**Background**

A young space company is preparing a small four-wheeled lunar rover. Before it builds flight hardware, its operators and first partners need ground-test units that drive in lunar soil simulant. They need the first units soon and will ask for small changes. About five a year will be built. This is a mid-priced engineering product: cost matters, but less than early delivery and easy repair.

**Goals**

- Drive at 15 cm/s on level simulant and turn on the spot.
- Climb a 20 degree slope with 0.3 kg on top, and stay there when switched off. Take rolling resistance as 0.2 of the weight.
- Work for 3.5 hours per charge, electronics always on and wheels turning about half the time.
- Send forward video and take commands over a 2.4 GHz link.
- Show its state by a light, and stop by one switch on top.
- Wear a thermal covering like the flight vehicle's round its body, so that its fit and behaviour in dust can be tried.

**Constraints**

- At most 340 x 250 x 190 mm and 3 kg without payload; at least 30 mm of ground clearance.
- Indoor air at up to 30 °C, with fine, abrasive dust that must not reach gears, bearings or electronics.
- Withstand a 200 N push down on the middle of the top, a 150 N knock on the front of the camera housing, a 50 N sideways push on a wheel's rim, and a wheel blocked under full drive.
- Carry our single-board computer: 85 x 56 mm, holes on 58 x 49 mm, 5 V, 6 W, USB and a 2 x 20 pin header.
- Charge from our 19 V adaptors, whose 5.5 x 2.1 mm plugs have a 12 mm grip.
- Open for work on battery and boards with a hex key, wheels left on.

The designer's answer:

### What the slope asks of each wheel

I size the drives at the limits: 3.0 kg plus 0.3 kg, or 32.4 N. With wheels of 145 mm, the slope and rolling resistance take 32.4 x (0.342 + 0.188) x 0.0725 = 1.24 N m in all. With the mass centre about 90 mm up, payload included, and a 155 mm wheelbase, the downhill pair carries 71 percent. Each of its wheels needs 0.44 N m, and seals add about 0.05: 0.49 N m.

A turn on the spot drags the wheels sideways. With a drag of 0.6 and a 205 mm track, each wheel needs about 0.43 N m, seals included. The slope governs.

### Four fixed wheels, motors inside

| Choice | Alternative | Why it loses |
|---|---|---|
| Skid steering, four fixed axles | Four steered wheels | Four more gearmotors of 103 g add 0.41 kg: 2.7 becomes 3.1 kg |
| | Tracks | Belts and idlers trap grit |
| Motors across the body | Motors in the hubs | The unit is 62 mm long, the wheel 15 wide; most of it would stick out into the dust |
| Wheel on its own bearings | Wheel on the gearhead's shaft | A 50 N push on the rim puts 3.1 N m into a 6 mm shaft: 145 MPa, and the gearhead's small bearings take it all |
| Legs from hub to deck | Hubs on the tub's sides alone | All of that 3.1 N m would fall on a 1.5 mm wall |

There is no suspension, so one wheel can lift on rough ground. The brief sets no obstacle height; the buyer must give one before this is settled.

### From motor to soil

Each drive is a 12 V, 5 W gearmotor, 256:1, rated here at 0.5 N m. The driver's 0.7 A limit sets the peak: (0.7 - 0.06) A x 15.4 mN m/A x 256 x 0.6 = 1.5 N m. Free speed is 160 deg/s, or 202 mm/s at the grouser tips. Opposite units, with their faces 128 mm apart, leave 4 mm between their tails.

The wheel sits on a short axle in two 15 x 24 x 5 bearings, 8 mm between centres. The rim push loads each with 3.08 / 0.008 = 385 N, against a static rating of about 1.2 kN. The axle slides on the keyed shaft, so the gearhead sees little but torque.

The wheel is one milled piece: a 123 mm hoop, 18 grousers 11 mm high and five spokes, 2 x 4 mm. If one spoke took the whole rim push, it would see 50 x 50 / 5.33 = 470 MPa. 7075-T6 yields near 500, 6061-T6 near 275; hence 7075.

### Legs that settle to the deck

A carrier sleeve holds motor and bearings. It is pinned and screwed to a cross tie inside the tub and held by a V-shaped leg outside. Leg and tie screws are about 44 mm apart, so the rim push becomes a pair of 70 N forces.

Sleeve, leg and deck could fight over position. So the leg can turn on the sleeve: 0.75 mm of play round the screws, at 26 mm radius, gives 1.6 degrees each way. The deck is screwed on first; then the hub cap's four screws clamp the leg.

A 200 N push at the middle falls mostly on the four inner struts, 50 N each. A 7 x 4 mm strut, as a plain cantilever, sees 83 MPa in its plane and 48 across it: 131 MPa, where 5052-H32 yields near 190. In the deck, two ribs 8 wide and 5 deep see 200 x 131 / 4 / 67 = 98 MPa.

### Dust out, heat out

The lid presses a 5 mm foam gasket down to 3.5. Foam rings close the tub round the sleeves. At each hub a greased 25 x 32 x 4 lip seal runs on a stainless flange that comes off with the wheel, so a worn track is easily replaced. No lead crosses a moving joint.

The thermal covering is a gold film on scrim, taped round the tub. The deck stays bare, because it is the heat sink: the computer's processor touches a pedestal under it through a soft pad. I estimate the metal at 22 K over room air with all drives at rated torque.

For a blocked wheel, the controller is to cut the current first; its firmware isn't in the model yet. A 90 °C bimetal switch on each motor does so without firmware. The winding is then estimated at 151 °C, so I order class F, 155 °C.

After hours at rated torque the pack may run 27 K over the room: 57 °C in a room at 30 °C, close to its 60 °C limit. So the controller must stop the drives when the pack's thermistor reads 55 °C, which leaves 5 K for a cell warmer than the thermistor. The electronics stay on. As drawn, the thermistor only stops the charge; it must also be wired to the controller.

### Power, boards and one loom

A 3S2P pack holds 11.1 x 5.2 = 57.7 Wh. At 14 W average and 85 percent use it lasts 3.5 hours. It lies low between the motor pairs. The pack has its own fuse, and the switch on top cuts every drive.

Main board, computer and radio hang under the deck. The six leads between tub and deck (four drives, battery and camera) share one wrapped loop, tied at both ends so that no plug takes its pull. Plug types keep battery, switch and charger leads from being swapped.

Bought parts include gearmotors, bearings, seals, pack, computer, radio, camera, antennas, switch, sockets and fasteners.

### Pieces for five rovers a year

Nothing here repays a mould or die. Sheet, plate and bar can also change between units.

| Pieces | Material | Process and what it asks |
|---|---|---|
| Deck, hub caps, camera bracket, lamp block | 6061-T6 | Milled; rounded pocket corners |
| Wheels | 7075-T6 | Milled from both sides |
| Carriers, camera barrel | 6061-T6 | Turned, then milled; barrel painted black |
| Axles, hub flanges, spacers, port cap | Stainless 303 | Turned; axle bore open right through for the broach |
| Legs, two hands | 5052-H32, 4 mm | Laser, two bends; bore and eyes milled afterwards |
| Tub, cross ties, strap, loom bar, plug keeper | 5052-H32, 1.5 and 2 mm | Laser, bent where needed; tub and ties riveted |
| Battery tray | PETG | Printed |
| Covering | Fabric-backed film | Cut flat, folded by hand |
| Gasket, drive seals, strap pad | Foam | Laser |
| Lamp window | Acrylic | Laser, dimples drilled |
| Main board | FR4 | Etched, assembled |

### Building it and opening it

1. Fit the camera, rivet the tub, then fit tray, battery and covering.
2. Push in the four drives with loose legs; pin and screw them to the ties.
3. Build up the deck on the bench, stand it on its right edge over the tub, and plug in the loom, the pack last.
4. Lower the deck and put in eight edge screws.
5. Add axles, caps, seals, flanges and wheels.

To open it, undo the eight edge screws. The four outer ones lie behind the grousers; a key reaches them through the 22 mm between screw head and wheel, or between two grousers.

### Verdict on each target

| Target | Verdict |
|---|---|
| 340 x 250 x 190 mm | Met: 305 x 220 x 164.5 |
| 3 kg | 2.7 kg budgeted; to be weighed |
| Clearance 30 mm | Met: 35 |
| 15 cm/s | 20 cm/s running free; loaded speed to be tested |
| Climb 20 degrees with 0.3 kg | Torque met for short climbs nose first, with the payload not aft of the middle: 0.49 N m against a peak of 1.5. Long climbs not shown: 0.49 of the rated 0.5 rests on an estimated mass centre, to be measured; grip to be tested |
| Turn on the spot | Torque met at the assumed drag, 0.43 of 0.5 N m; to be tested |
| Hold when off | Needs 32.4 x 0.342 x 0.0725 / 4 = 0.20 N m a wheel; motor friction gives 0.06 x 15.4 x 256 = 0.24; to be tested |
| 3.5 hours | 3.5 worked out, with nothing to spare; to be tested, and if short, cells above 2.6 Ah are needed |
| Video, radio link, light, switch | Fitted; link to be tested |
| Thermal covering | Met on the tub; the deck is bare |
| 200 N on top | Strut and deck ribs hold; the deck's 1.5 mm skin over the legs and the rest of the path to be tested |
| 150 N on camera housing | To be tested |
| 50 N on rim | Spoke and bearings hold; the rest of the path to be tested |
| Blocked wheel | Only 4 K of winding margin, and the switch may open as late as 95 °C; to be worked out there and tested. Above 155 °C, the 0.7 A limit must come down |
| 30 °C air, dust | To be tested, also with all drives at rated torque until the pack's temperature settles or reaches 55 °C, with the hottest cell measured |
| Computer, adaptor | Met: holes on 58 x 49 mm, 8.8 of 10 W at 5 V; 12 mm grip in a 13 mm bore |
| Opening | Missed in part: a 2.5 mm hex key opens it and frees the battery, but taking out the main board or the computer also needs a spanner; their standoffs must become plain spacers under long socket screws |
| Mid price | Not costed |
| Early delivery | Not shown; suppliers' lead times to be asked |

These weak spots stay open. There is no brake, so parking relies on friction; if the rover creeps, the motors need brakes. The deck has no fixing holes for the payload, which must be taped down until the buyer gives a hole pattern. A hot pack may end a long climb early, and it will not charge until it is below 40 °C; I must ask whether such pauses suit.

design.py (build123d, millimetres) builds the pieces and their assembly, and ends with product, the parts list, where each made piece names the folder of its shop programs. Its other words: bodies: what moves as one, the first standing still; joins: how the copies of a body hold; joints: a tree, each at 0 in the pose drawn; holds_by: the pair that keeps a setting, or hand, or load; rolls: how it runs on the floor; cables: drawn only; order: each copy with the way it comes from, and how far; show: about six seconds of the product at work; comes_out: pulls right out; along: threaded on before the wire is fixed; in_place: wound, tied or threaded where it sits; carries: the load of its use; yearly: how many are made in a year; spec: the ratings, loads, sizes and flows of such a product; drives: what moves each axis; tools: tool points with their payload. Part 1 of 3:

FILE: design.py
"""Four-wheeled, skid-steered lunar micro rover, a prototype for ground tests. The camera looks along -x; a size named OUT runs from the middle plane along an axle."""
import functools
from math import acos, atan2, cos, degrees, dist, radians, sin, sqrt, tan

from build123d import *


# Threads: pitch and clearance hole
PITCH = {2.5: 0.45, 3: 0.5}
CLEAR = {2.5: 2.9, 3: 3.4}
SUNK_HEAD = 6.72  # ISO 10642 M3
DOWEL_D, DOWEL_L, DOWEL_PRESS, DOWEL_SLIP, DOWEL_CLEAR = 3, 8, 2.98, 3.02, 3.2  # ISO 2338 and its holes
LEAD_IN, EDGE_BREAK = 0.3, 0.3

# Wheel
TIP_R, HOOP_R, HOOP_T, WHEEL_W = 72.5, 61.5, 1.5, 15
GROUSERS, GROUSER_T, GROUSER_ROOT, GROUSER_PHASE = 18, 1.5, 3, 17
SPOKES, SPOKE_T, SPOKE_DEEP, SPOKE_ROOT, SPOKE_FLARE, SPOKE_IN = 5, 2, 4, 3, 4, 2
HUB_D, HUB_PCD, HUB_SCREWS, HUB_PHASE, PILOT_D = 23, 16, 4, 35, 8
AXLE_X, AXLE_Z, WHEEL_OUT = 77.5, TIP_R, 95
WHEEL_TURNS = (134, 62, 14, 53)  # front left, rear left, rear right, front right

# Deck
DECK_L, DECK_W, DECK_H, DECK_Z, DECK_CORNER, DECK_CHAMFER = 250, 140, 10, 138.5, 1, 0.5
EDGE_SCREWS, EDGE_SCREW_DOWN = (5, 116), 5
EDGE_HOLE = 4  # 0.5 of play round each edge screw, under its head
SKIN, CHANNEL_SKIN, RIM, POCKET_R = 2, 1.5, 2, 3
LAND, CHANNEL_W, BOSS_D, BOSS_TAP, PORT_BOSS = 5, 8, 7, 5.5, 17  # ribs and gasket seat lie LAND under the top
POCKETS = [(-118, -95, -53, -10), (-118, -95, 10, 53), (-88, -46, -53, 4), (-88, -46, 26, 53), (-39, -29, -53, 53), (-21, 14, -53, -1), (-21, 14, 1, 53),
           (22, 57, -53, -1), (22, 57, 1, 53), (65, 84, -53, -26), (65, 84, 26, 53), (65, 97, -17, 17), (104, 118, -53, -14), (104, 118, 14, 53)]  # x0, x1, y0, y1
PEDESTAL, PEDESTAL_DOWN = 20, 7  # takes the processor's heat
SKIRT_LEAD = 1  # leads the legs' eyes in
TAB_X, TAB_W, TAB_IN, TAB_LEAD, SLOT_W, SLOT_L = 61, 8, 2.5, 1, 3, 8.7  # a tab on each side of the tub pilots the deck, one way round only

# Deck fittings
DISC_X, DISC_D, DISC_H = 110, 18, 3
SWITCH_D, SWITCH_HOLE, SWITCH_LONG, SWITCH_NUT = 16, 16.5, 22, 18
KNURLS, KNURL_DEEP = 56, 0.3  # straight knurl of pitch 1 on the port cap's rim
PORT_D, PORT_PITCH, PORT_CORE, PORT_TAP, PORT_DEEP, PORT_STUB = 14, 1, 13, 7, 8.5, 5.5  # M14 x 1, whose core takes a plug with a 12 mm grip
PORT_NECK, PORT_SEAL, PORT_RELIEF, PORT_CORD = 12.4, 15, 2, 1.5  # O-ring 12 x 1.5, stretched 3 percent on the cap's neck and squeezed 13 in the deck's bore
ORING_D, CORD_D, GLAND_W, GLAND_DEEP = 15, 1, 1.5, 0.75  # O-ring 14 x 1, squeezed a quarter
JACK_D, JACK_HOLE, JACK_LONG = 8, 8.2, 13  # 5.5 x 2.1 barrel socket
ANTENNA_X, ANTENNA_Y, ANTENNA_BASE, ANTENNA_BASE_H, ANTENNA_D, ANTENNA_H = 94, 42, 20, 9, 16, 26
SMA_D, SMA_PITCH, SMA_HOLE, SMA_LONG, SMA_NUT = 6.35, 0.706, 6.5, 11, 8  # SMA bulkhead, 1/4-36
BLOCK_W, BLOCK_L, BLOCK_H, BLOCK_R, BLOCK_CHAMFER, BLOCK_FRAME = 26, 60, 7, 10, 0.8, 3
DIMPLES, DIMPLE_PITCH, DIMPLE_D, DIMPLE_DEEP = 7, 5.5, 2.5, 0.25
WINDOW_T, WINDOW_PLAY, BLOCK_SCREW_Y, WELL_W, WELL_L, WELL_FLOOR = 2, 0.4, 22, 12, 32, 2
LAMP_HOLE, LAMP_HOLE_Y, STRIP_L, STRIP_Y = 8, 10, 18, -5

# Leg and hub cap
LEG_T, LEG_OUT, LEG_ANGLE, LEG_KNEE, STRUT_W, EYE_R = 4, 82, 36, 24, 7, 4
EYE_PLAY, EYE_SKIM, EYE_FACE, EYE_LEAD = 0.2, 0.5, 5.5, 1  # the eyes are faced and topped after bending, from EYE_FACE under their holes
LEG_BORE, LEG_BORE_CUT = 32.1, 31  # the leg's pilot on the carrier's sleeve, as milled and as cut
LEG_R, LEG_K = 5, 0.43  # the struts lean out between two brake bends
RING_D, LOBE_AT, LOBE_R, LOBE_ROOT, CAP_T, RECESS_D, RECESS_LEAD = 46, 18.5, 5, 3, 6, 32, 0.5
COLLAR_T, DOWEL_AT, DOWEL_ROOM = 2, 19.5, 2.5  # the carrier's lobed collar lies between leg and cap; two dowels clock the cap to the leg
SWIVEL_HOLE = 4.5  # the collar's holes let leg and cap turn 1.6 degrees each way about the axle, until the cap's screws clamp them
CAP_BORE, CAP_FLOOR, CAP_PILOT_D, CAP_PILOT_H = 22, 1, 23.96, 2  # the cap's pilot centres the shaft seal on the bearings' seat
SHAFT_SEAL_W, SHAFT_SEAL_GRIP, SHAFT_SEAL_WALL, SHAFT_SEAL_LIP = 4, 0.1, 0.9, 0.4  # shaft seal 25 x 32 x 4 in 32 H8; its free lip is drawn 0.4 a side into its track
COLLAR_OUT = LEG_OUT + LEG_T
CAP_OUT = COLLAR_OUT + COLLAR_T
SEAT_OUT, SHAFT_SEAL_OUT = CAP_OUT - CAP_PILOT_H, CAP_OUT + CAP_FLOOR
LOBES = [(s * LOBE_AT, t * LOBE_AT) for s, t in ((1, 1), (-1, 1), (-1, -1), (1, -1))]
DOWELS = [(-DOWEL_AT, 0), (DOWEL_AT, 0)]

# Axle, bearings and carrier
FLANGE_D, FLANGE_OUT, HUB_HOLLOW = 29, WHEEL_OUT + SPOKE_IN, 5
FLANGE_WEB, FLANGE_PLAY, FLANGE_GAP = 1, 0.05, 0.5  # the flange stands FLANGE_GAP off seal and cap, and the axle floats 0.2 at most
TRACK_D, TRACK_NOSE, TRACK_LEAD = 25, 23.6, 1.5  # the seal's track, h9 and Ra 0.8, with a 25 degree lead-in. The lip presses with 8 N: 0.05 N m of drag with the bearings' seals
BEARING_BORE, BEARING_D, BEARING_W, SPACER_W, SPACER_BORE, SHOULDER_D = 15, 24, 5, 3, 15.1, 17.5  # 6802-2RS, m5 in H7
JOURNAL_D, SHOULDER_H, HEAD_D, HEAD_TAP, SPIGOT_D, SPIGOT_H = 15.01, 0.5, 21.5, 4.5, 7.98, 3
CLIP_T, GROOVE_D, GROOVE_W, AXLE_END_OUT = 1, 14.3, 1.1, 70.5  # DIN 471
SHAFT_D, SHAFT_L, SHAFT_PLAY, RELIEF_D, RELIEF_DEEP = 6, 21, 0.03, 9, 8
KEY_W, KEY_L, KEY_TOP, KEYWAY_TOP = 2, 12, 3.8, 4  # DIN 6885 A 2 x 2 x 12, which bears 60 MPa at the peak torque
SLEEVE_D, SLEEVE_HOLE, SLEEVE_END_OUT = 32, 32.4, 29
SEAT_FLOAT, THROAT_D, MOTOR_WALL, MOTOR_ROOM = 0.1, 22, 2.5, 22.6
FLAT_AT, FLAT_OUT, TIE_SCREWS = 15.5, 55, (37, 43.5)
STOP_OUT, TIE_DOWEL_OUT = 31.5, 49  # a pin in the tie enters a notch in the sleeve's tail, and a dowel goes through both: they hold the carrier in line to 0.15 degrees
NOTCH_PAST, NOTCH_LEAD = 0.1, 0.5
HEAD_OUT, TRACK_OUT, FLANGE_T = FLANGE_OUT - FLANGE_WEB, SHAFT_SEAL_OUT + FLANGE_GAP, FLANGE_OUT - SHAFT_SEAL_OUT - SHAFT_SEAL_W - FLANGE_GAP
BEARINGS_OUT = (SEAT_OUT - BEARING_W, SEAT_OUT - 2 * BEARING_W - SPACER_W)
TIE_PINS = [(0, s * out) for out in (STOP_OUT, TIE_DOWEL_OUT) for s in (-1, 1)]

# Gearmotor
MOTOR_OUT, MOTOR_D, GEARHEAD_L, MOTOR_L, ENCODER_L = 64, 22, 27, 26, 9
MOTOR_PILOT, MOTOR_PCD, MOTOR_SCREWS, MOTOR_PHASE, MOTOR_TAP, TAIL_D, TAIL_L = 12, 17, 4, 45, 5, 10, 5
CAN_D, SPOUT_W, SPOUT_H = 21, 6, 2
CUTOUT_L, CUTOUT_W, CUTOUT_T, CUTOUT_AT, CUTOUT_TAPE = 13.5, 5.4, 2.4, 10, 0.2  # a bimetal cut-out on the motor's can, its middle CUTOUT_AT from the encoder

# Tub
SHEET, SHEET_R, SHEET_K = 1.5, 1.5, 0.38
TUB_L, TUB_W, TUB_Z, TUB_SLOPE, TUB_HOLE = 243, 114, 37, 36, 33
LIP, LIP_BACK, RIVET_D, RIVET_HOLE, RIVET_IN, RIVET_END = 13, 6, 2.5, 2.7, 8, 13
TIE_T, TIE_W, TIE_TAB, TIE_RIVET_X, TIE_RIVET_UP = 2, 24, 17, 6.5, 11
GASKET_W, GASKET_T, GASKET_LAP, GASKET_SQUEEZE, BEAD_DEEP = 5, 5, 1.5, 1.5, 4
GASKET_PAD, GASKET_HUG = 3, 0.3  # it passes outside the tub's tabs and presses on them
SEAL_D, SEAL_BORE = 39, 29
CLIPS_X, CLIP_Z, CLIP_STAND = (-24, 24), 62, 5
TIE_Z, TUB_TOP = AXLE_Z + FLAT_AT, DECK_Z - LAND - GASKET_T + GASKET_SQUEEZE

# Camera
CAMERA_Z, BARREL_D, BARREL_BORE, MOUTH_X = 94, 29, 21, -154.5
BARREL_FLANGE, BARREL_FLANGE_T, BARREL_PILOT, BARREL_PILOT_H, BARREL_HOLE = 46, 6, 24, 3, 24.3
CAMERA_W, CAMERA_HOLES, LENS_D, LENS_L = 36, 28, 14, 24  # M12 x 0.5 lens
BRACKET_W, BRACKET_T, BRACKET_WEB, BRACKET_BOSS = 38, 4, 1.5, 5  # the camera's board touches only the four bosses
PANE_D, PANE_T, PANE_AT, LEDGE_BORE, LEDGE_T = 20, 2, 19.5, 16, 3  # a glass window on a ledge shuts the barrel in front of the lens

# Battery
CELL_D, CELL_L, CELL_PITCH, PACK_L = 18.4, 65, 19, 70  # 18650
TRAY_WALL, TRAY_H, TRAY_PLAY, EAR_X, EAR_Y, EAR_T, EAR_D = 2, 16, 0.4, 20, 42, 3, 9
POST_X, POST_D, POST_H, INSERT_D, INSERT_L, CLINCH_D = 34, 9, 41.8, 4, 4, 4.2
STRAP_W, STRAP_T, PAD_T = 14, 2, 3
PACK_SOCKET_X, PACK_FUSE_X, PACK_FITTINGS_Z, HOLDER = -8, 12, 20, (16, 7, 10)  # socket and fuse holder on the pack's protection board
FUSE_BODY, FUSE_BLADE, FUSE_PITCH = (10.9, 3.8, 8.8), (2.8, 0.8, 7.5), 8.1  # MINI blade fuse, ISO 8820-3

# Boards
PCB = 1.6
BOARD_X, BOARD_L, BOARD_W, BOARD_HOLE = 18, 96, 84, 3.2
BOARD_HOLES = [(x, y) for x in (-43, 0, 43) for y in (-37, 37)]
COMPUTER_X, COMPUTER_Y, COMPUTER_L, COMPUTER_W, CHIP_Y, CHIP_W, CHIP_H = -67, 5, 85, 56, -10, 15, 2
COMPUTER_HOLES = [(x, y) for x in (-24.5, 24.5) for y in (-39, 19)]  # 58 x 49
HEADER_AT, HEADER_WAYS, HEADER_PITCH, HEADER_PIN, HEADER_BASE, HEADER_PLUG_H = (-24.5, -10), 20, 2.54, 0.64, 2.5, 14  # the computer's 2 x 20 header
HEADER_KEYS = (7, 16)  # one spare pin of each row is clipped, and its way in the plug is pegged
KEEPER_W, KEEPER_POST, KEEPER_NOTCH, HEADER_LEAD = 10, 17, (5, 12), (-HEADER_PITCH / 2, -7.5 * HEADER_PITCH)  # a strip 0.5 behind the plug, notched for the wires of ways 2 to 10
USB_X, USB_MOUTH, USB_LEVELS, USB_W, USB_T, USB_DEEP = (-19, -1), 44.5, (4.5, 12.5), 12, 4.5, 9  # its two stacks of USB-A sockets
USB_GAP, USB_BODY, USB_DOWN = 3, (15, 9, 16), 12  # right-angle plugs, which stand 12 out of them
BAR_HOLES, KEEPER_HOLES = [hole for hole in BOARD_HOLES if hole[0] == 0], [hole for hole in COMPUTER_HOLES if hole[0] == HEADER_AT[0]]
RADIO_X, RADIO_L, RADIO_W, COAX_Y, COAX_D = 84, 50, 24, 14, 3
RADIO_HOLES = [(x, y) for x in (-8.5, 8.5) for y in (-21.5, 21.5)]
PLUGS = {"motor": (6, 2.5, 17.4, 5.8, 7), "data": (4, 2.5, 12.4, 5.8, 7), "lamp": (2, 2.5, 7.4, 5.8, 7), "charger": (3, 2.5, 9.9, 5.8, 7),
         "power": (2, 3.96, 7.9, 8.5, 9.4), "battery": (3, 3.96, 11.9, 8.5, 9.4)}  # ways, pitch, length, depth, height: JST XH and VH, no two kinds alike
PLUG_WALL, PLUG_FLOOR, PLUG_PROUD, PLUG_GRIP = 0.8, 1.5, 3, 0.02
BOARD_SOCKETS = {"motor": [(-21, 37, 0), (21, 37, 0), (21, -37, 180), (-21, -37, 180)], "data": [(-42, 22, 90)], "lamp": [(-42, -22, 90)],
                 "charger": [(30, 18, 0)], "power": [(41, -24, 90)], "battery": [(41, 24, 90)]}  # x, y, turn; power is the main switch's

# Loom: all six leads between tub and deck lie in one wrapped loop, tied to the battery's strap and to a bar under the main board
LOOM_D, LOOM_BORE, LOOM_X, LOOM_END, LOOM_BEND, LOOM_TWIST = 11.5, 10, -50, -23, 10, 116  # it leaves the strap at LOOM_X; its legs run from y = LOOM_END to LOOM_BEND
LOOM_TIES, BAND_W, BAND_T, BAND_HEAD = (-14, -20), 2.5, 1, 4  # cable ties
BAR_W, BAR_NECK, BAR_POST = 8, 6, 20
POST_FLATS, POST_THREAD = {2.5: 4.5, 3: 5.5}, 6  # hexagon standoffs

# Blanket: gold aluminised polyimide film on scrim, cut flat, folded over a former by hand and taped. Its layers and laps are drawn as one skin of fabric
FILM, BLANKET_TOP, CUFF_OUT, CUFF_ANGLE, SEAM = 0.5, 130, 69, 20, 0.1
TAPE_W, GIRTH_X, GIRTH_TOP = 12, -97, 78  # polyimide tape round the barrel and across the front flaps
TAPE_T = 0.1  # it also runs along the seam
FLOOR_TAPE_L, FLOOR_TAPE_W, FLOOR_TAPE_T = 160, 19, 1.5  # holds the film up to the tub's floor, level with the clinch nuts
HEM = TUB_Z - FLOOR_TAPE_T
# Its folds, row by row from the deck down and from the nose back: x, out, z
FOLDS = [
    [(-121.5, 0, 134), (-121.5, 57, 134), (121.5, 57, 134), (121.5, 0, 134)],
    [(-121.5, 0, 127), (-121.5, 30, 127), (-121.5, 57, 127), (-96, 57, 127), (-58, 57, 127), (-26, 57, 127), (2, 57, 127), (34, 57, 127), (68, 57, 127), (98, 57, 127), (121.5, 57, 127), (121.5, 28, 127), (121.5, 0, 127)],
    [(-129, 0, 120), (-127, 22, 118), (-126, 44, 121), (-123, 61, 123), (-106, 61, 117), (-88, 64, 122), (-68, 60, 116), (-46, 65, 121), (-24, 60, 117), (0, 62, 122), (16, 67, 115), (38, 60, 120), (60, 65, 116), (84, 60, 121), (106, 62, 117), (124, 61, 121), (127, 32, 118), (127, 0, 120)],
    [(-137, 0, 110), (-135, 17, 108), (-134, 31, 103), (-129, 47, 107), (-123, 59, 103), (-110, 66, 107), (-94, 61, 101), (-74, 66, 107), (-54, 61, 100), (-33, 67, 104), (-10, 59, 99), (13, 68, 98), (32, 59, 103), (52, 66, 99), (78, 61, 106), (104, 66, 100), (129, 62, 102), (131, 36, 105), (133, 0, 101)],
    [(-138, 0, 94), (-137, 17, 92), (-127, 35, 95), (-122.5, 58, 88), (-112, 61, 92), (-98, 64, 82), (-76, 64, 86), (-54, 64, 83), (-38, 59, 86), (-20, 67, 78), (-2, 59, 80), (15, 67, 76), (36, 59, 83), (56, 64, 80), (80, 64, 85), (102, 64, 81), (120, 67, 86), (135, 64, 80), (135, 34, 84), (137, 0, 80)],
    [(-137, 0, 76), (-134, 16, 74), (-127, 38, 72), (-122.5, 60, 72), (-108, 66, 68), (-96, 64, 62), (-74, 64, 64), (-52, 64, 60), (-32, 67, 56), (-12, 61, 61), (8, 66, 55), (30, 61, 60), (52, 64, 57), (78, 64, 62), (104, 64, 58), (122, 61, 64), (137, 65, 62), (138, 30, 60), (139, 0, 63)],
    [(-128, 0, 52), (-123, 24, 54), (-120, 44, 48), (-109, 62, 53), (-92, 64, 48), (-66, 64, 47), (-44, 67, 44), (-18, 62, 46), (4, 67, 42), (28, 63, 45), (56, 64, 43), (84, 64, 46), (110, 65, 47), (136, 64, 49), (136, 32, 47), (138, 0, 48)],
    [(-117, 0, HEM), (-115, 28, HEM), (-102, 47, HEM), (-88, 63, HEM), (-58, 63, HEM), (-26, 64, HEM), (14, 63, HEM), (48, 64, HEM), (88, 63, HEM), (116, 60, 38), (117, 30, 36), (118, 0, 36)],
    [(-105, 0, HEM), (-84, 50, HEM), (0, 50, HEM), (84, 50, HEM), (100, 0, HEM)],
    [(-70, 0, HEM), (0, 0, HEM), (70, 0, HEM)],
]
# On the left the spare film is tucked in, from the front corner to the barrel: a corner of the folds, and those that take its place
TUCK = {(-127, 22, 118): [(-127, 18, 118), (-131, 30, 117)], (-126, 44, 121): [(-126, 42, 118), (-127, 54, 120)], (-135, 17, 108): [(-134, 15, 107), (-139, 24, 110)],
        (-134, 31, 103): [(-139, 35, 107), (-129, 40, 104)], (-129, 47, 107): [(-135, 50, 102)], (-123, 59, 103): [(-123, 58, 105)], (-127, 35, 95): [(-128, 30, 97), (-125, 46, 97)]}

LOW = (Align.CENTER, Align.CENTER, Align.MIN)
HIGH = (Align.CENTER, Align.CENTER, Align.MAX)
UNDER = Rot(180, 0, 0)


def bar(a, b, width):
    """A strip from a to b."""
    return Pos((a[0] + b[0]) / 2, (a[1] + b[1]) / 2) * Rot(0, 0, degrees(atan2(b[1] - a[1], b[0] - a[0]))) * Rectangle(dist(a, b), width, mode=Mode.PRIVATE)


def at_radius(vertices, r):
    return [v for v in vertices if abs(dist((v.X, v.Y), (0, 0)) - r) < 0.01]


def rims(part, d, z):
    """The round edges of that diameter at that height."""
    return [e for e in part.edges().filter_by(GeomType.CIRCLE) if abs(e.radius - d / 2) < 0.001 and abs(e.arc_center.Z - z) < 0.001]


def half_section(points):
    """The face that a turned piece is revolved from; points are diameter and z."""
    return Face(Wire.make_polygon([(d / 2, 0, z) for d, z in points]))


def drill_point(d):
    return d / 2 / tan(radians(59))


def blind_hole(d, deep):
    """A drilled hole down from z = 0."""
    return Solid.revolve(half_section([(0, 0), (d, 0), (d, -deep), (0, -deep - drill_point(d))]), 360, Axis.Z)


def blind_thread(d, deep):
    """A tapped hole down from z = 0, drilled two pitches deeper."""
    core, floor = d - PITCH[d], -deep - 2 * PITCH[d]
    return Solid.revolve(half_section([(0, 0), (d, 0), (d, -deep), (core, -deep), (core, floor), (0, floor - drill_point(core))]), 360, Axis.Z)


# ---- Wheel and hub


def wheel_outline():
    with BuildSketch() as outline:
        Circle(HOOP_R)
        with PolarLocations(HOOP_R - HOOP_T, GROUSERS, GROUSER_PHASE):
            Rectangle(TIP_R - HOOP_R + HOOP_T, GROUSER_T, align=(Align.MIN, Align.CENTER))
        fillet(at_radius(outline.vertices(), HOOP_R), GROUSER_ROOT)
    return outline.sketch


def wheel_windows():
    with BuildSketch() as windows:
        Circle(HOOP_R - HOOP_T)
        Circle(HUB_D / 2, mode=Mode.SUBTRACT)
        with PolarLocations(0, SPOKES):
            Rectangle(HOOP_R, SPOKE_T, align=(Align.MIN, Align.CENTER), mode=Mode.SUBTRACT)
        fillet(windows.vertices(), SPOKE_ROOT)
    return windows.sketch


def make_wheel():
    with BuildPart() as wheel:
        extrude(wheel_outline(), WHEEL_W)
        with BuildSketch(Plane.XZ) as dishes:
            with Locations((0, SPOKE_IN + SPOKE_DEEP)):
                Rectangle(HOOP_R - HOOP_T, WHEEL_W, align=Align.MIN)
            fillet(dishes.vertices().group_by(Axis.X)[-1].sort_by(Axis.Y)[0], SPOKE_FLARE)
            Rectangle(HOOP_R - HOOP_T, SPOKE_IN, align=Align.MIN)
        revolve(axis=Axis.Z, mode=Mode.SUBTRACT)
        extrude(wheel_windows(), WHEEL_W, mode=Mode.SUBTRACT)
        Hole(PILOT_D / 2)
        with PolarLocations(HUB_PCD / 2, HUB_SCREWS, HUB_PHASE):
            Hole(CLEAR[3] / 2)
        chamfer(rims(wheel, PILOT_D, SPOKE_IN), LEAD_IN)
    return wheel.part


def make_axle():
    """z = 0 is the end of its head. Bore and keyway run through."""
    seat, end, groove = SEAT_OUT - HEAD_OUT, AXLE_END_OUT - HEAD_OUT, BEARINGS_OUT[1] - HEAD_OUT
    with BuildPart() as axle:
        revolve(half_section([(0, 0), (HEAD_D, 0), (HEAD_D, seat + SHOULDER_H), (SHOULDER_D, seat + SHOULDER_H), (SHOULDER_D, seat), (JOURNAL_D, seat), (JOURNAL_D, groove),
                              (GROOVE_D, groove), (GROOVE_D, groove - GROOVE_W), (JOURNAL_D, groove - GROOVE_W), (JOURNAL_D, end), (0, end)]), Axis.Z)
        CounterBoreHole((SHAFT_D + SHAFT_PLAY) / 2, RELIEF_D / 2, RELIEF_DEEP)
        chamfer(rims(axle, HEAD_D, 0) + rims(axle, JOURNAL_D, end) + rims(axle, SHAFT_D + SHAFT_PLAY, end), LEAD_IN)
        Box(KEYWAY_TOP, KEY_W + SHAFT_PLAY, -end, align=(Align.MIN, Align.CENTER, Align.MAX), mode=Mode.SUBTRACT)
        with PolarLocations(HUB_PCD / 2, HUB_SCREWS, HUB_PHASE):
            add(blind_thread(3, HEAD_TAP), mode=Mode.SUBTRACT)
    return axle.part


def make_hub_flange():
    """Pilots the wheel on the axle's head, shields the shaft seal and carries its track. It comes off with the wheel, so a worn track is soon renewed. z = 0 is the face that the wheel bears on."""
    nose, bore = TRACK_OUT - FLANGE_OUT, HEAD_D + FLANGE_PLAY
    with BuildPart() as flange:
        revolve(half_section([(0, SPIGOT_H), (SPIGOT_D, SPIGOT_H), (SPIGOT_D, 0), (FLANGE_D, 0), (FLANGE_D, -FLANGE_T), (TRACK_D, -FLANGE_T), (TRACK_D, nose + TRACK_LEAD), (TRACK_NOSE, nose),
                              (bore, nose), (bore, -FLANGE_WEB), (0, -FLANGE_WEB)]), Axis.Z)
        chamfer(rims(flange, SPIGOT_D, SPIGOT_H) + rims(flange, FLANGE_D, 0) + rims(flange, FLANGE_D, -FLANGE_T) + rims(flange, bore, nose), LEAD_IN)
        Cylinder(HUB_HOLLOW / 2, SPIGOT_H, align=LOW, mode=Mode.SUBTRACT)
        with PolarLocations(HUB_PCD / 2, HUB_SCREWS, HUB_PHASE):
            Hole(CLEAR[3] / 2)
    return flange.part


def make_spacer():
    with BuildPart() as spacer:
        Cylinder(SHOULDER_D / 2, SPACER_W, align=LOW)
        Hole(SPACER_BORE / 2)
    return spacer.part


def lobed_outline():
    with BuildSketch() as ring:
        Circle(RING_D / 2)
        with GridLocations(2 * LOBE_AT, 2 * LOBE_AT, 2, 2):
            Circle(LOBE_R)
        fillet(at_radius(ring.vertices(), RING_D / 2), LOBE_ROOT)
    return ring.sketch


def make_hub_cap():
    """Its screws squeeze cap, collar and leg face to face. Its pilot keeps the bearings in, and its recess holds the shaft seal."""
    with BuildPart() as cap:
        extrude(lobed_outline(), CAP_T)
        Cylinder(CAP_PILOT_D / 2, CAP_PILOT_H, align=HIGH)
        with Locations((0, 0, CAP_T)):
            CounterBoreHole(CAP_BORE / 2, RECESS_D / 2, CAP_T - CAP_FLOOR)
            with Locations(*LOBES):
                CounterSinkHole(CLEAR[3] / 2, SUNK_HEAD / 2, counter_sink_angle=90)
        with Locations(*[Pos(spot) * UNDER for spot in DOWELS]):
            add(blind_hole(DOWEL_CLEAR, DOWEL_ROOM), mode=Mode.SUBTRACT)
        chamfer(rims(cap, RECESS_D, CAP_T), RECESS_LEAD)
        chamfer(rims(cap, CAP_PILOT_D, -CAP_PILOT_H), LEAD_IN)
    return cap.part


def make_carrier():
    """z = 0 is the face that the gearhead bears on."""
    top, tail, shoulder = CAP_OUT - MOTOR_OUT, SLEEVE_END_OUT - MOTOR_OUT, BEARINGS_OUT[1] - SEAT_FLOAT - MOTOR_OUT
    with BuildPart() as carrier:
        revolve(half_section([(MOTOR_ROOM, tail), (SLEEVE_D, tail), (SLEEVE_D, top), (BEARING_D, top), (BEARING_D, shoulder),
                              (THROAT_D, shoulder), (THROAT_D, MOTOR_WALL), (MOTOR_PILOT, MOTOR_WALL), (MOTOR_PILOT, 0), (MOTOR_ROOM, 0)]), Axis.Z)
        with BuildSketch(Plane.XY.offset(top)):
            add(lobed_outline())
            Circle(BEARING_D / 2, mode=Mode.SUBTRACT)
            with Locations(*LOBES, *DOWELS):
                Circle(SWIVEL_HOLE / 2, mode=Mode.SUBTRACT)
        extrude(amount=-COLLAR_T)
        chamfer(rims(carrier, SLEEVE_D, tail) + rims(carrier, MOTOR_ROOM, tail) + rims(carrier, BEARING_D, top) + rims(carrier, MOTOR_PILOT, 0), LEAD_IN)
        with Locations((0, FLAT_AT, FLAT_OUT - MOTOR_OUT)):
            Box(SLEEVE_D, SLEEVE_D, FLAT_OUT, align=(Align.CENTER, Align.MIN, Align.MAX), mode=Mode.SUBTRACT)
        with Locations(*[Pos(0, FLAT_AT, out - MOTOR_OUT) * Rot(-90, 0, 0) for out in TIE_SCREWS]):
            Cylinder(3 / 2, FLAT_AT, align=HIGH, mode=Mode.SUBTRACT)
        with Locations(Pos(0, FLAT_AT, TIE_DOWEL_OUT - MOTOR_OUT) * Rot(-90, 0, 0)):
            Cylinder(DOWEL_SLIP / 2, FLAT_AT, align=HIGH, mode=Mode.SUBTRACT)
        with BuildSketch(Plane.XZ):
            with Locations((0, tail)):
                SlotCenterToCenter(2 * (STOP_OUT + NOTCH_PAST - SLEEVE_END_OUT), DOWEL_SLIP, 90)
                RegularPolygon(DOWEL_SLIP / 2 + NOTCH_LEAD, 4)
        extrude(amount=-FLAT_AT, mode=Mode.SUBTRACT)
        with PolarLocations(MOTOR_PCD / 2, MOTOR_SCREWS, MOTOR_PHASE):
            Cylinder(CLEAR[2.5] / 2, MOTOR_WALL, align=LOW, mode=Mode.SUBTRACT)
    return carrier.part


# ---- Legs

EYE_Z = DECK_W / 2 - RIM - EYE_PLAY - LEG_OUT
LEG_STEP = LEG_T - EYE_Z - EYE_SKIM
LEG_ARC = radians(LEG_ANGLE) * (LEG_R + LEG_K * LEG_T)
LEG_SLOPE = (LEG_STEP - (2 * LEG_R + LEG_T) * (1 - cos(radians(LEG_ANGLE)))) / sin(radians(LEG_ANGLE))
LEG_HIP = LEG_KNEE + LEG_ARC + LEG_SLOPE
LEG_LOSS = 2 * LEG_ARC + LEG_SLOPE - (2 * LEG_R + LEG_T) * sin(radians(LEG_ANGLE)) - LEG_SLOPE * cos(radians(LEG_ANGLE))
EYE_Y, EYE_FLAT = DECK_Z - EDGE_SCREW_DOWN - AXLE_Z, EDGE_SCREW_DOWN - CHANNEL_SKIN
EYES_X = (AXLE_X - EDGE_SCREWS[1], AXLE_X - EDGE_SCREWS[0])


def leg_blank():
    """The hub ring with its end strut and its middle strut, in the flat."""
    eyes = [(x, EYE_Y + LEG_LOSS) for x in EYES_X]
    with BuildSketch() as blank:
        add(lobed_outline())
        for foot, eye in zip((-LOBE_AT, LOBE_AT), eyes):
            add(bar((foot, LOBE_AT), eye, STRUT_W))
        with Locations(*eyes):
            Circle(EYE_R)
        Circle(LEG_BORE_CUT / 2, mode=Mode.SUBTRACT)
    return blank.sketch


def make_leg():
    """Front left and rear right. The deck's skin rests on the eyes' flats, and so turns the leg on its carrier until the screw holes are in line."""
    blank = leg_blank()
    band = lambda y0, y1: blank & Pos(0, y0) * Rectangle(DECK_L, y1 - y0, align=(Align.CENTER, Align.MIN))
    about = lambda y, z, angle: Pos(0, y, z) * Rot(angle, 0, 0) * Pos(0, -y, -z)
    knee = lambda f: about(LEG_KNEE, -LEG_R, -f * LEG_ANGLE) * Pos(0, -f * LEG_ARC)
    hip = lambda f: knee(1) * about(LEG_HIP, LEG_T + LEG_R, f * LEG_ANGLE) * Pos(0, -f * LEG_ARC)
    flats = [(band(-RING_D, LEG_KNEE), Location()), (band(LEG_KNEE + LEG_ARC, LEG_HIP), knee(1)), (band(LEG_HIP + LEG_ARC, DECK_W), hip(1))]
    bends = []
    for start, place in ((LEG_KNEE, knee), (LEG_HIP, hip)):
        lines = [(f, band(start + f * LEG_ARC, DECK_W).edges().group_by(Axis.Y)[0].sort_by(Axis.X)) for f in (0, 0.25, 0.5, 0.75, 1)]
        bends += zip(*[[place(f) * Face.extrude(line, (0, 0, LEG_T)) for line in pair] for f, pair in lines])
    with BuildPart() as leg:
        for flat, place in flats:
            extrude(place * flat, LEG_T, dir=Plane(place).z_dir)
        for sections in bends:
            loft(sections)
        with BuildSketch(Plane.YZ):
            top, back = EYE_Y + EYE_FLAT, EYE_Z - 2 * LEG_T
            Polygon((EYE_Y - EYE_FACE, 0), (EYE_Y - EYE_FACE, EYE_Z), (top - EYE_LEAD, EYE_Z), (top, EYE_Z - EYE_LEAD), (top, back), (top + EYE_R, back), (top + EYE_R, 0), align=None)
        extrude(amount=DECK_L, both=True, mode=Mode.SUBTRACT)
        Hole(LEG_BORE / 2)
        chamfer(rims(leg, LEG_BORE, LEG_T), LEAD_IN)
        with Locations(*DOWELS):
            Hole(DOWEL_PRESS / 2)
        with Locations(*LOBES, *[(x, EYE_Y) for x in EYES_X]):
            Hole(3 / 2)
    return leg.part


def make_leg_mirrored():
    """Rear left and front right."""
    plain = make_leg()
    with BuildPart() as leg:
        add(plain)
        mirror(about=Plane.YZ, mode=Mode.REPLACE)
    return leg.part


# ---- Deck and its fittings; the boards hang upside down, so their y is the deck's -y

BOARD_BOSSES = [(BOARD_X + x, -y) for x, y in BOARD_HOLES]
SMALL_BOSSES = [(COMPUTER_X + x, COMPUTER_Y - y) for x, y in COMPUTER_HOLES] + [(RADIO_X + x, -y) for x, y in RADIO_HOLES]
ANTENNAS = [(ANTENNA_X, y) for y in (-ANTENNA_Y, ANTENNA_Y)]
CHIP_AT = (COMPUTER_X, COMPUTER_Y - CHIP_Y)
TABS = [(TAB_X, s * (TUB_W - SHEET) / 2) for s in (-1, 1)]
EDGE_X = sorted(s * x for x in EDGE_SCREWS for s in (-1, 1))


def deck_hollow():
    """All that lies inside the skirt, less bosses and pedestal."""
    with BuildSketch() as hollow:
        RectangleRounded(DECK_L - 2 * RIM, DECK_W - 2 * RIM, POCKET_R)
        with Locations(*BOARD_BOSSES, *SMALL_BOSSES):
            Circle(BOSS_D / 2, mode=Mode.SUBTRACT)
        with Locations((-DISC_X, 0)):
            Circle(PORT_BOSS / 2, mode=Mode.SUBTRACT)
        with Locations(CHIP_AT):
            RectangleRounded(PEDESTAL, PEDESTAL, POCKET_R, mode=Mode.SUBTRACT)
    return hollow.sketch


def deck_pockets():
    """The pockets between the ribs."""
    with BuildSketch() as pockets:
        for x0, x1, y0, y1 in POCKETS:
            with Locations(((x0 + x1) / 2, (y0 + y1) / 2)):
                RectangleRounded(x1 - x0, y1 - y0, POCKET_R)
    return pockets.sketch


def deck_channels():
    """They take the legs' eyes."""
    with BuildSketch() as channels:
        with GridLocations(0, DECK_W - 2 * RIM - CHANNEL_W, 1, 2):
            RectangleRounded(DECK_L - 2 * RIM, CHANNEL_W, POCKET_R)
    return channels.sketch


def make_deck():
    """Lid, heat sink and board tray in one; it is left bare, and the air cools it. z = 0 is its top."""
    with BuildPart() as deck:
        with BuildSketch():
            RectangleRounded(DECK_L, DECK_W, DECK_CORNER)
        extrude(amount=-DECK_H)
        chamfer(deck.edges().group_by(Axis.Z)[-1], DECK_CHAMFER)
        extrude(Pos(0, 0, -DECK_H) * deck_hollow(), DECK_H - LAND, mode=Mode.SUBTRACT)
        chamfer(deck.faces().group_by(Axis.Z)[0].sort_by(SortBy.AREA)[-1].inner_wires()[0].edges(), SKIRT_LEAD)
        extrude(Pos(0, 0, -DECK_H) * deck_pockets(), DECK_H - SKIN, mode=Mode.SUBTRACT)
        extrude(Pos(0, 0, -DECK_H) * deck_channels(), DECK_H - CHANNEL_SKIN, mode=Mode.SUBTRACT)
        with BuildSketch(Plane.XY.offset(-LAND)):
            with Locations(*TABS):
                SlotOverall(SLOT_L, SLOT_W)
        extrude(amount=LAND - SKIN, mode=Mode.SUBTRACT)
        with Locations((*CHIP_AT, -PEDESTAL_DOWN)):
            Box(PEDESTAL + 2, PEDESTAL + 2, DECK_H, align=HIGH, mode=Mode.SUBTRACT)
        for d, bosses in ((3, BOARD_BOSSES), (2.5, SMALL_BOSSES)):
            with Locations(*[Pos(x, y, -DECK_H) * UNDER for x, y in bosses]):
                add(blind_thread(d, BOSS_TAP), mode=Mode.SUBTRACT)
        with Locations(*ANTENNAS):
            Hole(SMA_HOLE / 2)
        with Locations((DISC_X, 0)):
            Hole(SWITCH_HOLE / 2)
        with Locations((-DISC_X, 0)):
            CounterBoreHole(JACK_HOLE / 2, PORT_CORE / 2, PORT_DEEP)
            CounterBoreHole(PORT_D / 2, PORT_SEAL / 2, PORT_RELIEF, PORT_TAP)
        chamfer(rims(deck, PORT_SEAL, 0), LEAD_IN)
        with BuildSketch():
            with Locations((0, LAMP_HOLE_Y)):
                Circle((ORING_D + GLAND_W) / 2)
                Circle((ORING_D - GLAND_W) / 2, mode=Mode.SUBTRACT)
        extrude(amount=-GLAND_DEEP, mode=Mode.SUBTRACT)
        with GridLocations(0, 2 * BLOCK_SCREW_Y, 1, 2):
            Hole(CLEAR[3] / 2)
        with Locations((0, LAMP_HOLE_Y)):
            Hole(LAMP_HOLE / 2)
        with Locations(*[Pos(x, s * DECK_W / 2, -EDGE_SCREW_DOWN) * Rot(-90 * s, 0, 0) for x in EDGE_X for s in (-1, 1)]):
            Cylinder(EDGE_HOLE / 2, RIM + 1, align=HIGH, mode=Mode.SUBTRACT)
    return deck.part


def make_gasket():
    """Closed-cell sponge against dust; the tub's rim squeezes it by 30 percent."""
    with BuildPart() as gasket:
        with BuildSketch():
            RectangleRounded(TUB_L + 2 * GASKET_LAP, TUB_W + 2 * GASKET_LAP, 2)
            with Locations((TAB_X, 0)):
                RectangleRounded(TAB_W + 2 * GASKET_W, TUB_W + 2 * GASKET_PAD, 1)
                RectangleRounded(TAB_W - 2 * GASKET_HUG, TUB_W - 2 * GASKET_HUG, 0.5, mode=Mode.SUBTRACT)
            RectangleRounded(TUB_L + 2 * (GASKET_LAP - GASKET_W), TUB_W + 2 * (GASKET_LAP - GASKET_W), 1, mode=Mode.SUBTRACT)
            with Locations((DISC_X, 0)):
                RectangleRounded(SWITCH_NUT, SWITCH_NUT, 1, mode=Mode.SUBTRACT)
        extrude(amount=GASKET_T)
    return gasket.part


def window_outline(play=0):
    with BuildSketch() as outline:
        RectangleRounded(BLOCK_W - 2 * BLOCK_FRAME - play, BLOCK_L - 2 * BLOCK_FRAME - play, BLOCK_R - BLOCK_FRAME)
    return outline.sketch


def make_lamp_block():
    with BuildPart() as block:
        with BuildSketch():
            RectangleRounded(BLOCK_W, BLOCK_L, BLOCK_R)
        extrude(amount=BLOCK_H)
        chamfer(block.edges().group_by(Axis.Z)[-1], BLOCK_CHAMFER)
        extrude(Pos(0, 0, BLOCK_H) * window_outline(), -WINDOW_T, mode=Mode.SUBTRACT)
        with BuildSketch(Plane.XY.offset(WELL_FLOOR)):
            RectangleRounded(WELL_W, WELL_L, POCKET_R)
        extrude(amount=BLOCK_H, mode=Mode.SUBTRACT)
        with GridLocations(0, 2 * BLOCK_SCREW_Y, 1, 2):
            Hole(3 / 2)
        with Locations((0, LAMP_HOLE_Y)):
            Hole(LAMP_HOLE / 2)
    return block.part


def make_lamp_window():
    with BuildPart() as window:
        extrude(window_outline(WINDOW_PLAY), WINDOW_T)
        with Locations((0, 0, WINDOW_T)):
            with GridLocations(0, DIMPLE_PITCH, 1, DIMPLES):
                add(blind_hole(DIMPLE_D, DIMPLE_DEEP), mode=Mode.SUBTRACT)
    return window.part


def make_port_cap():
    """Keeps dust out of the charge socket. Its soft O-ring seals radially and stays on the neck; 0.1 N m at the knurl turns it. z = 0 bears on the deck."""
    with BuildPart() as cap:
        revolve(half_section([(0, DISC_H), (DISC_D, DISC_H), (DISC_D, 0), (PORT_NECK, 0), (PORT_NECK, -PORT_RELIEF), (PORT_D, -PORT_RELIEF), (PORT_D, -PORT_STUB), (0, -PORT_STUB)]), Axis.Z)
        chamfer(rims(cap, DISC_D, DISC_H), LEAD_IN)
        chamfer(rims(cap, PORT_D, -PORT_STUB), 2 * LEAD_IN)
        with BuildSketch():
            with PolarLocations(DISC_D / 2, KNURLS):
                RegularPolygon(KNURL_DEEP, 4)
        extrude(amount=DISC_H, mode=Mode.SUBTRACT)
    return cap.part


# ---- Tub; z = 0 is the underside of its floor

TUB_H, TUB_IN = TUB_TOP - TUB_Z, TUB_W / 2 - SHEET
TUB_CORNERS = [(-TUB_L / 2, TUB_H), (-TUB_L / 2, TUB_SLOPE), (TUB_SLOPE - TUB_L / 2, 0), (TUB_L / 2 - TUB_SLOPE, 0), (TUB_L / 2, TUB_SLOPE), (TUB_L / 2, TUB_H)]
PANELS = [(Pos(*a) * Rot(0, 0, degrees(atan2(b[1] - a[1], b[0] - a[0]))), dist(a, b)) for a, b in zip(TUB_CORNERS, TUB_CORNERS[1:])]
PANEL_RIVETS = [(RIVET_END, long - RIVET_END) if k in (0, 4) else (long / 2,) if k in (1, 3) else (RIVET_END, long / 2, long - RIVET_END) for k, (_, long) in enumerate(PANELS)]
LIP_SPANS = [(LIP_BACK * (k > 0), long - LIP_BACK * (k < len(PANELS) - 1)) for k, (_, long) in enumerate(PANELS)]  # the end lips run up to the rim
LIP_RIVETS = [tuple((place * Pos(s, RIVET_IN)).position)[:2] for (place, _), spots in zip(PANELS, PANEL_RIVETS) for s in spots]
TIE_RIVETS = [(s * AXLE_X + t * TIE_RIVET_X, TIE_Z + TIE_RIVET_UP - TUB_Z) for s in (-1, 1) for t in (-1, 1)]
TIE_HOLES = [(0, s * out) for out in TIE_SCREWS for s in (-1, 1)]
EARS = [(s * EAR_X, t * EAR_Y) for s in (-1, 1) for t in (-1, 1)]
CAMERA_SCREWS = [(s * CAMERA_HOLES / 2, t * CAMERA_HOLES / 2) for s in (-1, 1) for t in (-1, 1)]


def tub_outline():
    with BuildSketch() as outline:
        Polygon(*TUB_CORNERS, align=None)
        fillet(outline.vertices().sort_by(Axis.Y)[:4], SHEET_R + SHEET)
    return outline.sketch


def upturn(t, high):
    """The section of an edge bent up at a radius of one thickness; its outer corner is the origin."""
    with BuildSketch() as section:
        with Locations((-2 * t, 2 * t)):
            Circle(2 * t)
            Circle(t, mode=Mode.SUBTRACT)
        Rectangle(2 * t, 2 * t, align=(Align.MAX, Align.MIN), mode=Mode.INTERSECT)
        with Locations((0, 2 * t)):
            Rectangle(t, high - 2 * t, align=(Align.MAX, Align.MIN))
    return section.sketch


@functools.cache
def bent_belly():
    """Front wall, floor and rear wall from one strip, with lips for the sides."""
    outline, edge = tub_outline(), TUB_IN - SHEET_R - SHEET
    with BuildPart() as belly:
        with BuildSketch(Plane.XZ):
            add(outline)
            offset(amount=-SHEET, mode=Mode.SUBTRACT)
            with Locations((0, TUB_H)):
                Rectangle(TUB_L - 2 * SHEET, 4 * SHEET, mode=Mode.SUBTRACT)
        extrude(amount=edge, both=True)
        for (place, _), (start, end) in zip(PANELS, LIP_SPANS):
            lip = Plane.XZ.location * place * Plane((start, 0, TUB_IN), (0, 0, 1), (-1, 0, 0)).location * upturn(SHEET, LIP)
            along = Plane(Plane.XZ.location * place).x_dir
            extrude([lip.face(), lip.face().mirror(Plane.XZ)], end - start, dir=along)
        with BuildSketch(Plane.XZ):
            with Locations(*LIP_RIVETS):
                Circle(RIVET_HOLE / 2)
        extrude(amount=TUB_W, both=True, mode=Mode.SUBTRACT)
        with BuildSketch(Plane.YZ.offset(-TUB_L / 2).shift_origin((-TUB_L / 2, 0, CAMERA_Z - TUB_Z))):
            Circle(BARREL_HOLE / 2)
            with Locations(*CAMERA_SCREWS):
                Circle(CLEAR[2.5] / 2)
        extrude(amount=SHEET, mode=Mode.SUBTRACT)
        with Locations(*EARS):
            Hole(CLINCH_D / 2)
    return belly.part


def make_belly():
    """Its rim is broken for leads, gasket and hands."""
    bent = bent_belly()
    with BuildPart() as belly:
        add(bent)
        chamfer(belly.faces().group_by(Axis.Z)[-1].edges(), EDGE_BREAK)
    return belly.part


def tub_side_blank():
    with BuildSketch() as blank:
        with Locations((TAB_X, TUB_H)):
            Rectangle(TAB_W, GASKET_T - GASKET_SQUEEZE + TAB_IN, align=(Align.CENTER, Align.MIN))
        chamfer(blank.vertices().group_by(Axis.Y)[-1], TAB_LEAD)
        add(tub_outline())
        with Locations((-AXLE_X, AXLE_Z - TUB_Z), (AXLE_X, AXLE_Z - TUB_Z)):
            Circle(TUB_HOLE / 2, mode=Mode.SUBTRACT)
        with Locations(*LIP_RIVETS, *TIE_RIVETS):
            Circle(RIVET_HOLE / 2, mode=Mode.SUBTRACT)
    return blank.sketch


def make_tub_side():
    """Its edges are broken for leads, gasket, film and hands."""
    with BuildPart() as side:
        extrude(tub_side_blank(), SHEET, dir=(0, 0, 1))
        chamfer([edge for face in side.faces().filter_by(Axis.Z) for edge in face.outer_wire().edges()], EDGE_BREAK)
    return side.part


def make_corner_bead():
    """Sealant in the relief between two lips. The origin is the tub's corner, z = 0 the side's inner face."""
    back = Rot(0, 0, -45)
    with BuildPart() as bead:
        with BuildSketch() as section:
            Polygon((0, 0), (LIP_BACK, 0), (LIP_BACK, BEAD_DEEP), (BEAD_DEEP * tan(radians(45 / 2)), BEAD_DEEP),
                    *[tuple((back * Pos(-LIP_BACK, y)).position)[:2] for y in (BEAD_DEEP, 0)], align=None)
            fillet(section.vertices().sort_by_distance((0, 0, 0))[0], SHEET_R + SHEET)
        extrude(amount=-SHEET_R - SHEET)
    return bead.part


def make_drive_seal():
    """Cut from the gasket's sponge; the carrier is pushed through it."""
    with BuildPart() as seal:
        Cylinder(SEAL_D / 2, GASKET_T, align=LOW)
        Hole(SEAL_BORE / 2)
    return seal.part


def make_cross_tie():
    """Holds opposite carriers in line by their flats and two pins each, and takes the drives' torque into the tub."""
    with BuildPart() as tie:
        Box(TIE_W, 2 * (TUB_IN - 2 * TIE_T), TIE_T, align=LOW)
        tab = (Plane.YZ.offset(-TIE_W / 2) * Pos(TUB_IN, 0) * upturn(TIE_T, TIE_TAB)).face()
        extrude([tab, tab.mirror(Plane.XZ)], TIE_W, dir=(1, 0, 0))
        with Locations(*TIE_HOLES):
            Hole(CLEAR[3] / 2)
        with Locations(*TIE_PINS):
            Hole(DOWEL_PRESS / 2)
        with Locations(*[Pos(s * TIE_RIVET_X, 0, TIE_RIVET_UP) * Rot(90, 0, 0) for s in (-1, 1)]):
            Cylinder(RIVET_HOLE / 2, TUB_W, mode=Mode.SUBTRACT)
    return tie.part

def make_barrel():
    """Shades the lens and carries its window. z = 0 bears on the tub's front wall."""
    mouth = -MOUTH_X - TUB_L / 2
    with BuildPart() as barrel:
        revolve(half_section([(BARREL_BORE, -BARREL_PILOT_H), (BARREL_PILOT, -BARREL_PILOT_H), (BARREL_PILOT, 0), (BARREL_FLANGE, 0), (BARREL_FLANGE, BARREL_FLANGE_T),
                              (BARREL_D, BARREL_FLANGE_T), (BARREL_D, mouth), (BARREL_BORE, mouth), (BARREL_BORE, PANE_AT), (LEDGE_BORE, PANE_AT),
                              (LEDGE_BORE, PANE_AT - LEDGE_T), (BARREL_BORE, PANE_AT - LEDGE_T)]), Axis.Z)
        chamfer(rims(barrel, BARREL_PILOT, -BARREL_PILOT_H) + rims(barrel, BARREL_FLANGE, BARREL_FLANGE_T) + rims(barrel, BARREL_D, mouth), LEAD_IN)
        with Locations(*CAMERA_SCREWS):
            Hole(2.5 / 2)
    return barrel.part


def make_camera_bracket():
    """Stiffens the front wall, and carries the camera's board clear of it on four bosses. z = 0 bears on the wall."""
    with BuildPart() as bracket:
        with BuildSketch():
            RectangleRounded(BRACKET_W, BRACKET_W, POCKET_R)
        extrude(amount=BRACKET_WEB)
        with Locations(*CAMERA_SCREWS):
            Cylinder(BRACKET_BOSS / 2, BRACKET_T, align=LOW)
        Hole(BARREL_HOLE / 2)
        with Locations(*CAMERA_SCREWS):
            Hole(CLEAR[2.5] / 2)
    return bracket.part


def make_battery_tray():
    room = (3 * CELL_PITCH + 2 * TRAY_PLAY, PACK_L + 2 * TRAY_PLAY)
    with BuildPart() as tray:
        with BuildSketch():
            RectangleRounded(room[0] + 2 * TRAY_WALL, room[1] + 2 * TRAY_WALL, POCKET_R)
        extrude(amount=TRAY_H)
        with BuildSketch():
            with GridLocations(2 * EAR_X, 0, 2, 1):
                SlotCenterToCenter(2 * EAR_Y, EAR_D, 90)
        extrude(amount=EAR_T)
        with BuildSketch():
            SlotCenterToCenter(2 * POST_X, POST_D)
        extrude(amount=POST_H)
        with Locations((0, 0, TRAY_WALL)):
            Box(*room, POST_H, align=LOW, mode=Mode.SUBTRACT)
        with Locations(*EARS):
            Hole(CLEAR[3] / 2)
        with Locations((-POST_X, 0, POST_H), (POST_X, 0, POST_H)):
            Hole(INSERT_D / 2, INSERT_L + 2)
    return tray.part


def tie_notches():
    """They keep the loom's ties from sliding along a bar that lies on the y axis."""
    with BuildSketch() as notches:
        with Locations(*[(s * (BAR_NECK + BAR_W) / 2, y) for s in (-1, 1) for y in LOOM_TIES]):
            RectangleRounded(BAR_W, BAND_W + 0.5, 0.5)
    return notches.sketch


def make_strap():
    """Holds the battery down; the loom is tied to its finger."""
    with BuildPart() as strap:
        with BuildSketch() as outline:
            SlotCenterToCenter(2 * POST_X, STRAP_W)
            Rectangle(-LOOM_X, STRAP_W, align=(Align.MAX, Align.CENTER))
            with Locations((LOOM_X, STRAP_W / 2)):
                Rectangle(BAR_W, STRAP_W / 2 - LOOM_END + 1, align=(Align.CENTER, Align.MAX))
            fillet(outline.vertices().filter_by_position(Axis.X, LOOM_X - BAR_W, LOOM_X + BAR_W), 1)
            add(Pos(LOOM_X, 0) * tie_notches(), mode=Mode.SUBTRACT)
        extrude(amount=STRAP_T)
        with GridLocations(2 * POST_X, 0, 2, 1):
            Hole(CLEAR[3] / 2)
    return strap.part


def make_loom_bar():
    """Hangs under the main board and takes the loom's pull off the plugs."""
    with BuildPart() as loom_bar:
        with BuildSketch():
            SlotCenterToCenter(dist(*BAR_HOLES), BAR_W, 90)
            add(tie_notches(), mode=Mode.SUBTRACT)
        extrude(amount=STRAP_T)
        with Locations(*BAR_HOLES):
            Hole(CLEAR[3] / 2)
    return loom_bar.part


def make_plug_keeper():
    """Lies behind the header plug, which can then leave its 6 long pins by 0.5 only. The origin is over the header's middle."""
    span = dist(*KEEPER_HOLES)
    with BuildPart() as keeper:
        with BuildSketch():
            SlotCenterToCenter(span, KEEPER_W, 90)
            with Locations((HEADER_LEAD[0] - KEEPER_NOTCH[0] / 2, HEADER_LEAD[1])):
                RectangleRounded(2 * KEEPER_NOTCH[0], KEEPER_NOTCH[1], 2, mode=Mode.SUBTRACT)
        extrude(amount=STRAP_T)
        with GridLocations(0, span, 1, 2):
            Hole(CLEAR[2.5] / 2)
    return keeper.part


def make_strap_pad():
    with BuildPart() as pad:
        with BuildSketch():
            RectangleRounded(3 * CELL_PITCH - 3, STRAP_W, 1)
        extrude(amount=PAD_T)
    return pad.part


# ---- Blanket


def fold_facets(rows):
    """The triangles between each row and the next."""
    facets = []
    for upper, lower in zip(rows, rows[1:]):
        i = k = 0
        while i + k < len(upper) + len(lower) - 2:
            if k == len(lower) - 1 or i < len(upper) - 1 and dist(upper[i + 1], lower[k]) < dist(upper[i], lower[k + 1]):
                facets.append((upper[i], upper[i + 1], lower[k]))
                i += 1
            else:
                facets.append((upper[i], lower[k + 1], lower[k]))
                k += 1
    return facets


def blanket_body(grow):
    """The folds as one faceted solid, grown outward by that much."""
    flip = lambda p: (p[0], -p[1], p[2])
    tucked = [[p for corner in row for p in TUCK.get(corner, [corner])] for row in FOLDS]
    facets = fold_facets(FOLDS) + [tuple(map(flip, f[::-1])) for f in fold_facets(tucked)]
    normals = {}
    for f in facets:
        for k in range(3):
            a, b = Vector(f[k - 2]) - Vector(f[k]), Vector(f[k - 1]) - Vector(f[k])
            normals[f[k]] = normals.get(f[k], Vector()) + a.cross(b).normalized() * a.get_angle(b)
    moved = {p: Vector(p) + n.normalized() * grow for p, n in normals.items()}
    facets.append([*FOLDS[0][::-1], *map(flip, FOLDS[0][1:-1])])
    return Solid(Shell([Face(Wire.make_polygon([moved[p] for p in f])) for f in facets]))


@functools.cache
def blanket_former(grow, past):
    """The folded body with the barrel's sleeve and the drives' cuffs, whose openings run on by past."""
    body = blanket_body(grow)
    with BuildPart() as former:
        add(body)
        with BuildSketch(Plane.YZ.offset(MOUTH_X - grow).shift_origin((MOUTH_X - grow, 0, CAMERA_Z))) as mouth:
            Circle(BARREL_D / 2 + 0.1 + grow)
        extrude(amount=DECK_L / 4)
        if past:
            extrude(offset(mouth.sketch, (BARREL_BORE - BARREL_D) / 2, mode=Mode.PRIVATE), -past)
        neck, flare = SLEEVE_HOLE / 2 + 0.1 + grow, tan(radians(CUFF_ANGLE))
        with Locations(*[Pos(x, -s * TUB_IN, AXLE_Z) * Rot(90 * s, 0, 0) for x in (-AXLE_X, AXLE_X) for s in (-1, 1)]):
            Cone(neck + (CUFF_OUT - TUB_IN) * flare, neck - past * flare, CUFF_OUT - TUB_IN + past, align=LOW)
    return former.part


def make_blanket(side):
    """The left half (-1) or the right (1); its top edge is taped to the tub's rim, under the deck's skirt."""
    outside, inside = blanket_former(FILM, 0), blanket_former(0, 5)
    with BuildPart() as blanket:
        add(outside)
        split(bisect_by=Plane((0, side * SEAM, 0), z_dir=(0, side, 0)), keep=Keep.TOP)
        split(bisect_by=Plane.XY.offset(BLANKET_TOP), keep=Keep.BOTTOM)
        add(inside, mode=Mode.SUBTRACT)
    return blanket.part


def make_seam_tape():
    """Laps both halves of the blanket."""
    outside, inside = blanket_former(FILM + TAPE_T, 0), blanket_former(FILM, 5)
    with BuildPart() as tape:
        Box(2 * DECK_L, TAPE_W, BLANKET_TOP, align=LOW)
        with Locations((GIRTH_X, 0)):
            Box(TAPE_W, 2 * (CUFF_OUT - 2), GIRTH_TOP, align=LOW)
        with Locations(Pos(MOUTH_X + TAPE_W, 0, CAMERA_Z) * Rot(0, -90, 0)):
            Cylinder(BARREL_D, 2 * TAPE_W, align=LOW)
        add(outside, mode=Mode.INTERSECT)
        add(inside, mode=Mode.SUBTRACT)
    return tape.part


def make_floor_tape():
    with BuildPart() as tape:
        Box(FLOOR_TAPE_L, FLOOR_TAPE_W, FLOOR_TAPE_T, align=HIGH)
    return tape.part


# ---- Main board and plugs


def pin_row(kind):
    ways, pitch = PLUGS[kind][:2]
    return [((k - (ways - 1) / 2) * pitch, 0) for k in range(ways)]


def make_main_board():
    with BuildPart() as board:
        with BuildSketch():
            RectangleRounded(BOARD_L, BOARD_W, POCKET_R)
        extrude(amount=PCB)
        with Locations(*BOARD_HOLES):
            Hole(BOARD_HOLE / 2)
        for kind, places in BOARD_SOCKETS.items():
            with Locations(*[Pos(x, y) * Rot(0, 0, turn) * Pos(pin) for x, y, turn in places for pin in pin_row(kind)]):
                Hole(0.85 if kind in ("power", "battery") else 0.5)
    return board.part


def plug_section(kind, grip=0):
    """The plug's body, with the rib that keys it."""
    long, deep, _ = PLUGS[kind][2:]
    with BuildSketch() as section:
        Rectangle(long - 2 * PLUG_WALL + grip, deep - 2 * PLUG_WALL + grip)
        with Locations((0, -deep / 2)):
            Rectangle(2, PLUG_WALL, align=(Align.CENTER, Align.MIN))
    return section.sketch


def shroud(kind):
    long, deep, high = PLUGS[kind][2:]
    with BuildPart() as walls:
        Box(long, deep, high, align=LOW)
        extrude(Pos(0, 0, PLUG_FLOOR) * plug_section(kind), high, mode=Mode.SUBTRACT)
    return walls.part


def make_socket(kind):
    with BuildPart() as socket:
        add(shroud(kind))
        with Locations(*pin_row(kind)):
            Cylinder(0.7 if kind in ("power", "battery") else 0.4, PCB + 1.5, align=HIGH)
    return socket.part


def make_plug(kind):
    """z = 0 is the foot of its socket."""
    long, deep, high = PLUGS[kind][2:]
    with BuildPart() as plug:
        extrude(Pos(0, 0, PLUG_FLOOR) * plug_section(kind, PLUG_GRIP), high - PLUG_FLOOR + PLUG_PROUD)
        with Locations((0, 0, high + PLUG_PROUD)):
            Box(long, deep - 2 * PLUG_WALL, 1, align=HIGH)
    return plug.part


def header_pins():
    """Pin 1 is on the inner row, at the end away from the USB sockets."""
    return [((n % 2 - 0.5) * HEADER_PITCH, ((n - 1) // 2 - (HEADER_WAYS - 1) / 2) * HEADER_PITCH) for n in range(1, 2 * HEADER_WAYS + 1) if n not in HEADER_KEYS]


def make_header_plug():
    """Turned round, or a row or a pitch off, a pegged way lands on a pin. z = 0 bears on the header's base."""
    with BuildPart() as plug:
        Box(2 * HEADER_PITCH, HEADER_WAYS * HEADER_PITCH, HEADER_PLUG_H, align=LOW)
        with Locations(*header_pins()):
            Box(HEADER_PIN - PLUG_GRIP, HEADER_PIN - PLUG_GRIP, HEADER_PLUG_H / 2, align=LOW, mode=Mode.SUBTRACT)
    return plug.part


def make_usb_plug():
    """The origin is the middle of its socket's mouth; the lead leaves along z."""
    with BuildPart() as plug:
        with Locations((0, USB_GAP)):
            Box(USB_W + PLUG_GRIP, USB_GAP + USB_DEEP, USB_T + PLUG_GRIP, align=(Align.CENTER, Align.MAX, Align.CENTER))
        with Locations((0, USB_GAP, USB_DOWN)):
            Box(*USB_BODY, align=(Align.CENTER, Align.MIN, Align.MAX))
    return plug.part


def make_coax_plug():
    with BuildPart() as plug:
        Cylinder((COAX_D + PLUG_GRIP) / 2, 3, align=HIGH)
        Cylinder(COAX_D / 2 + 0.5, 5, align=LOW)
    return plug.part
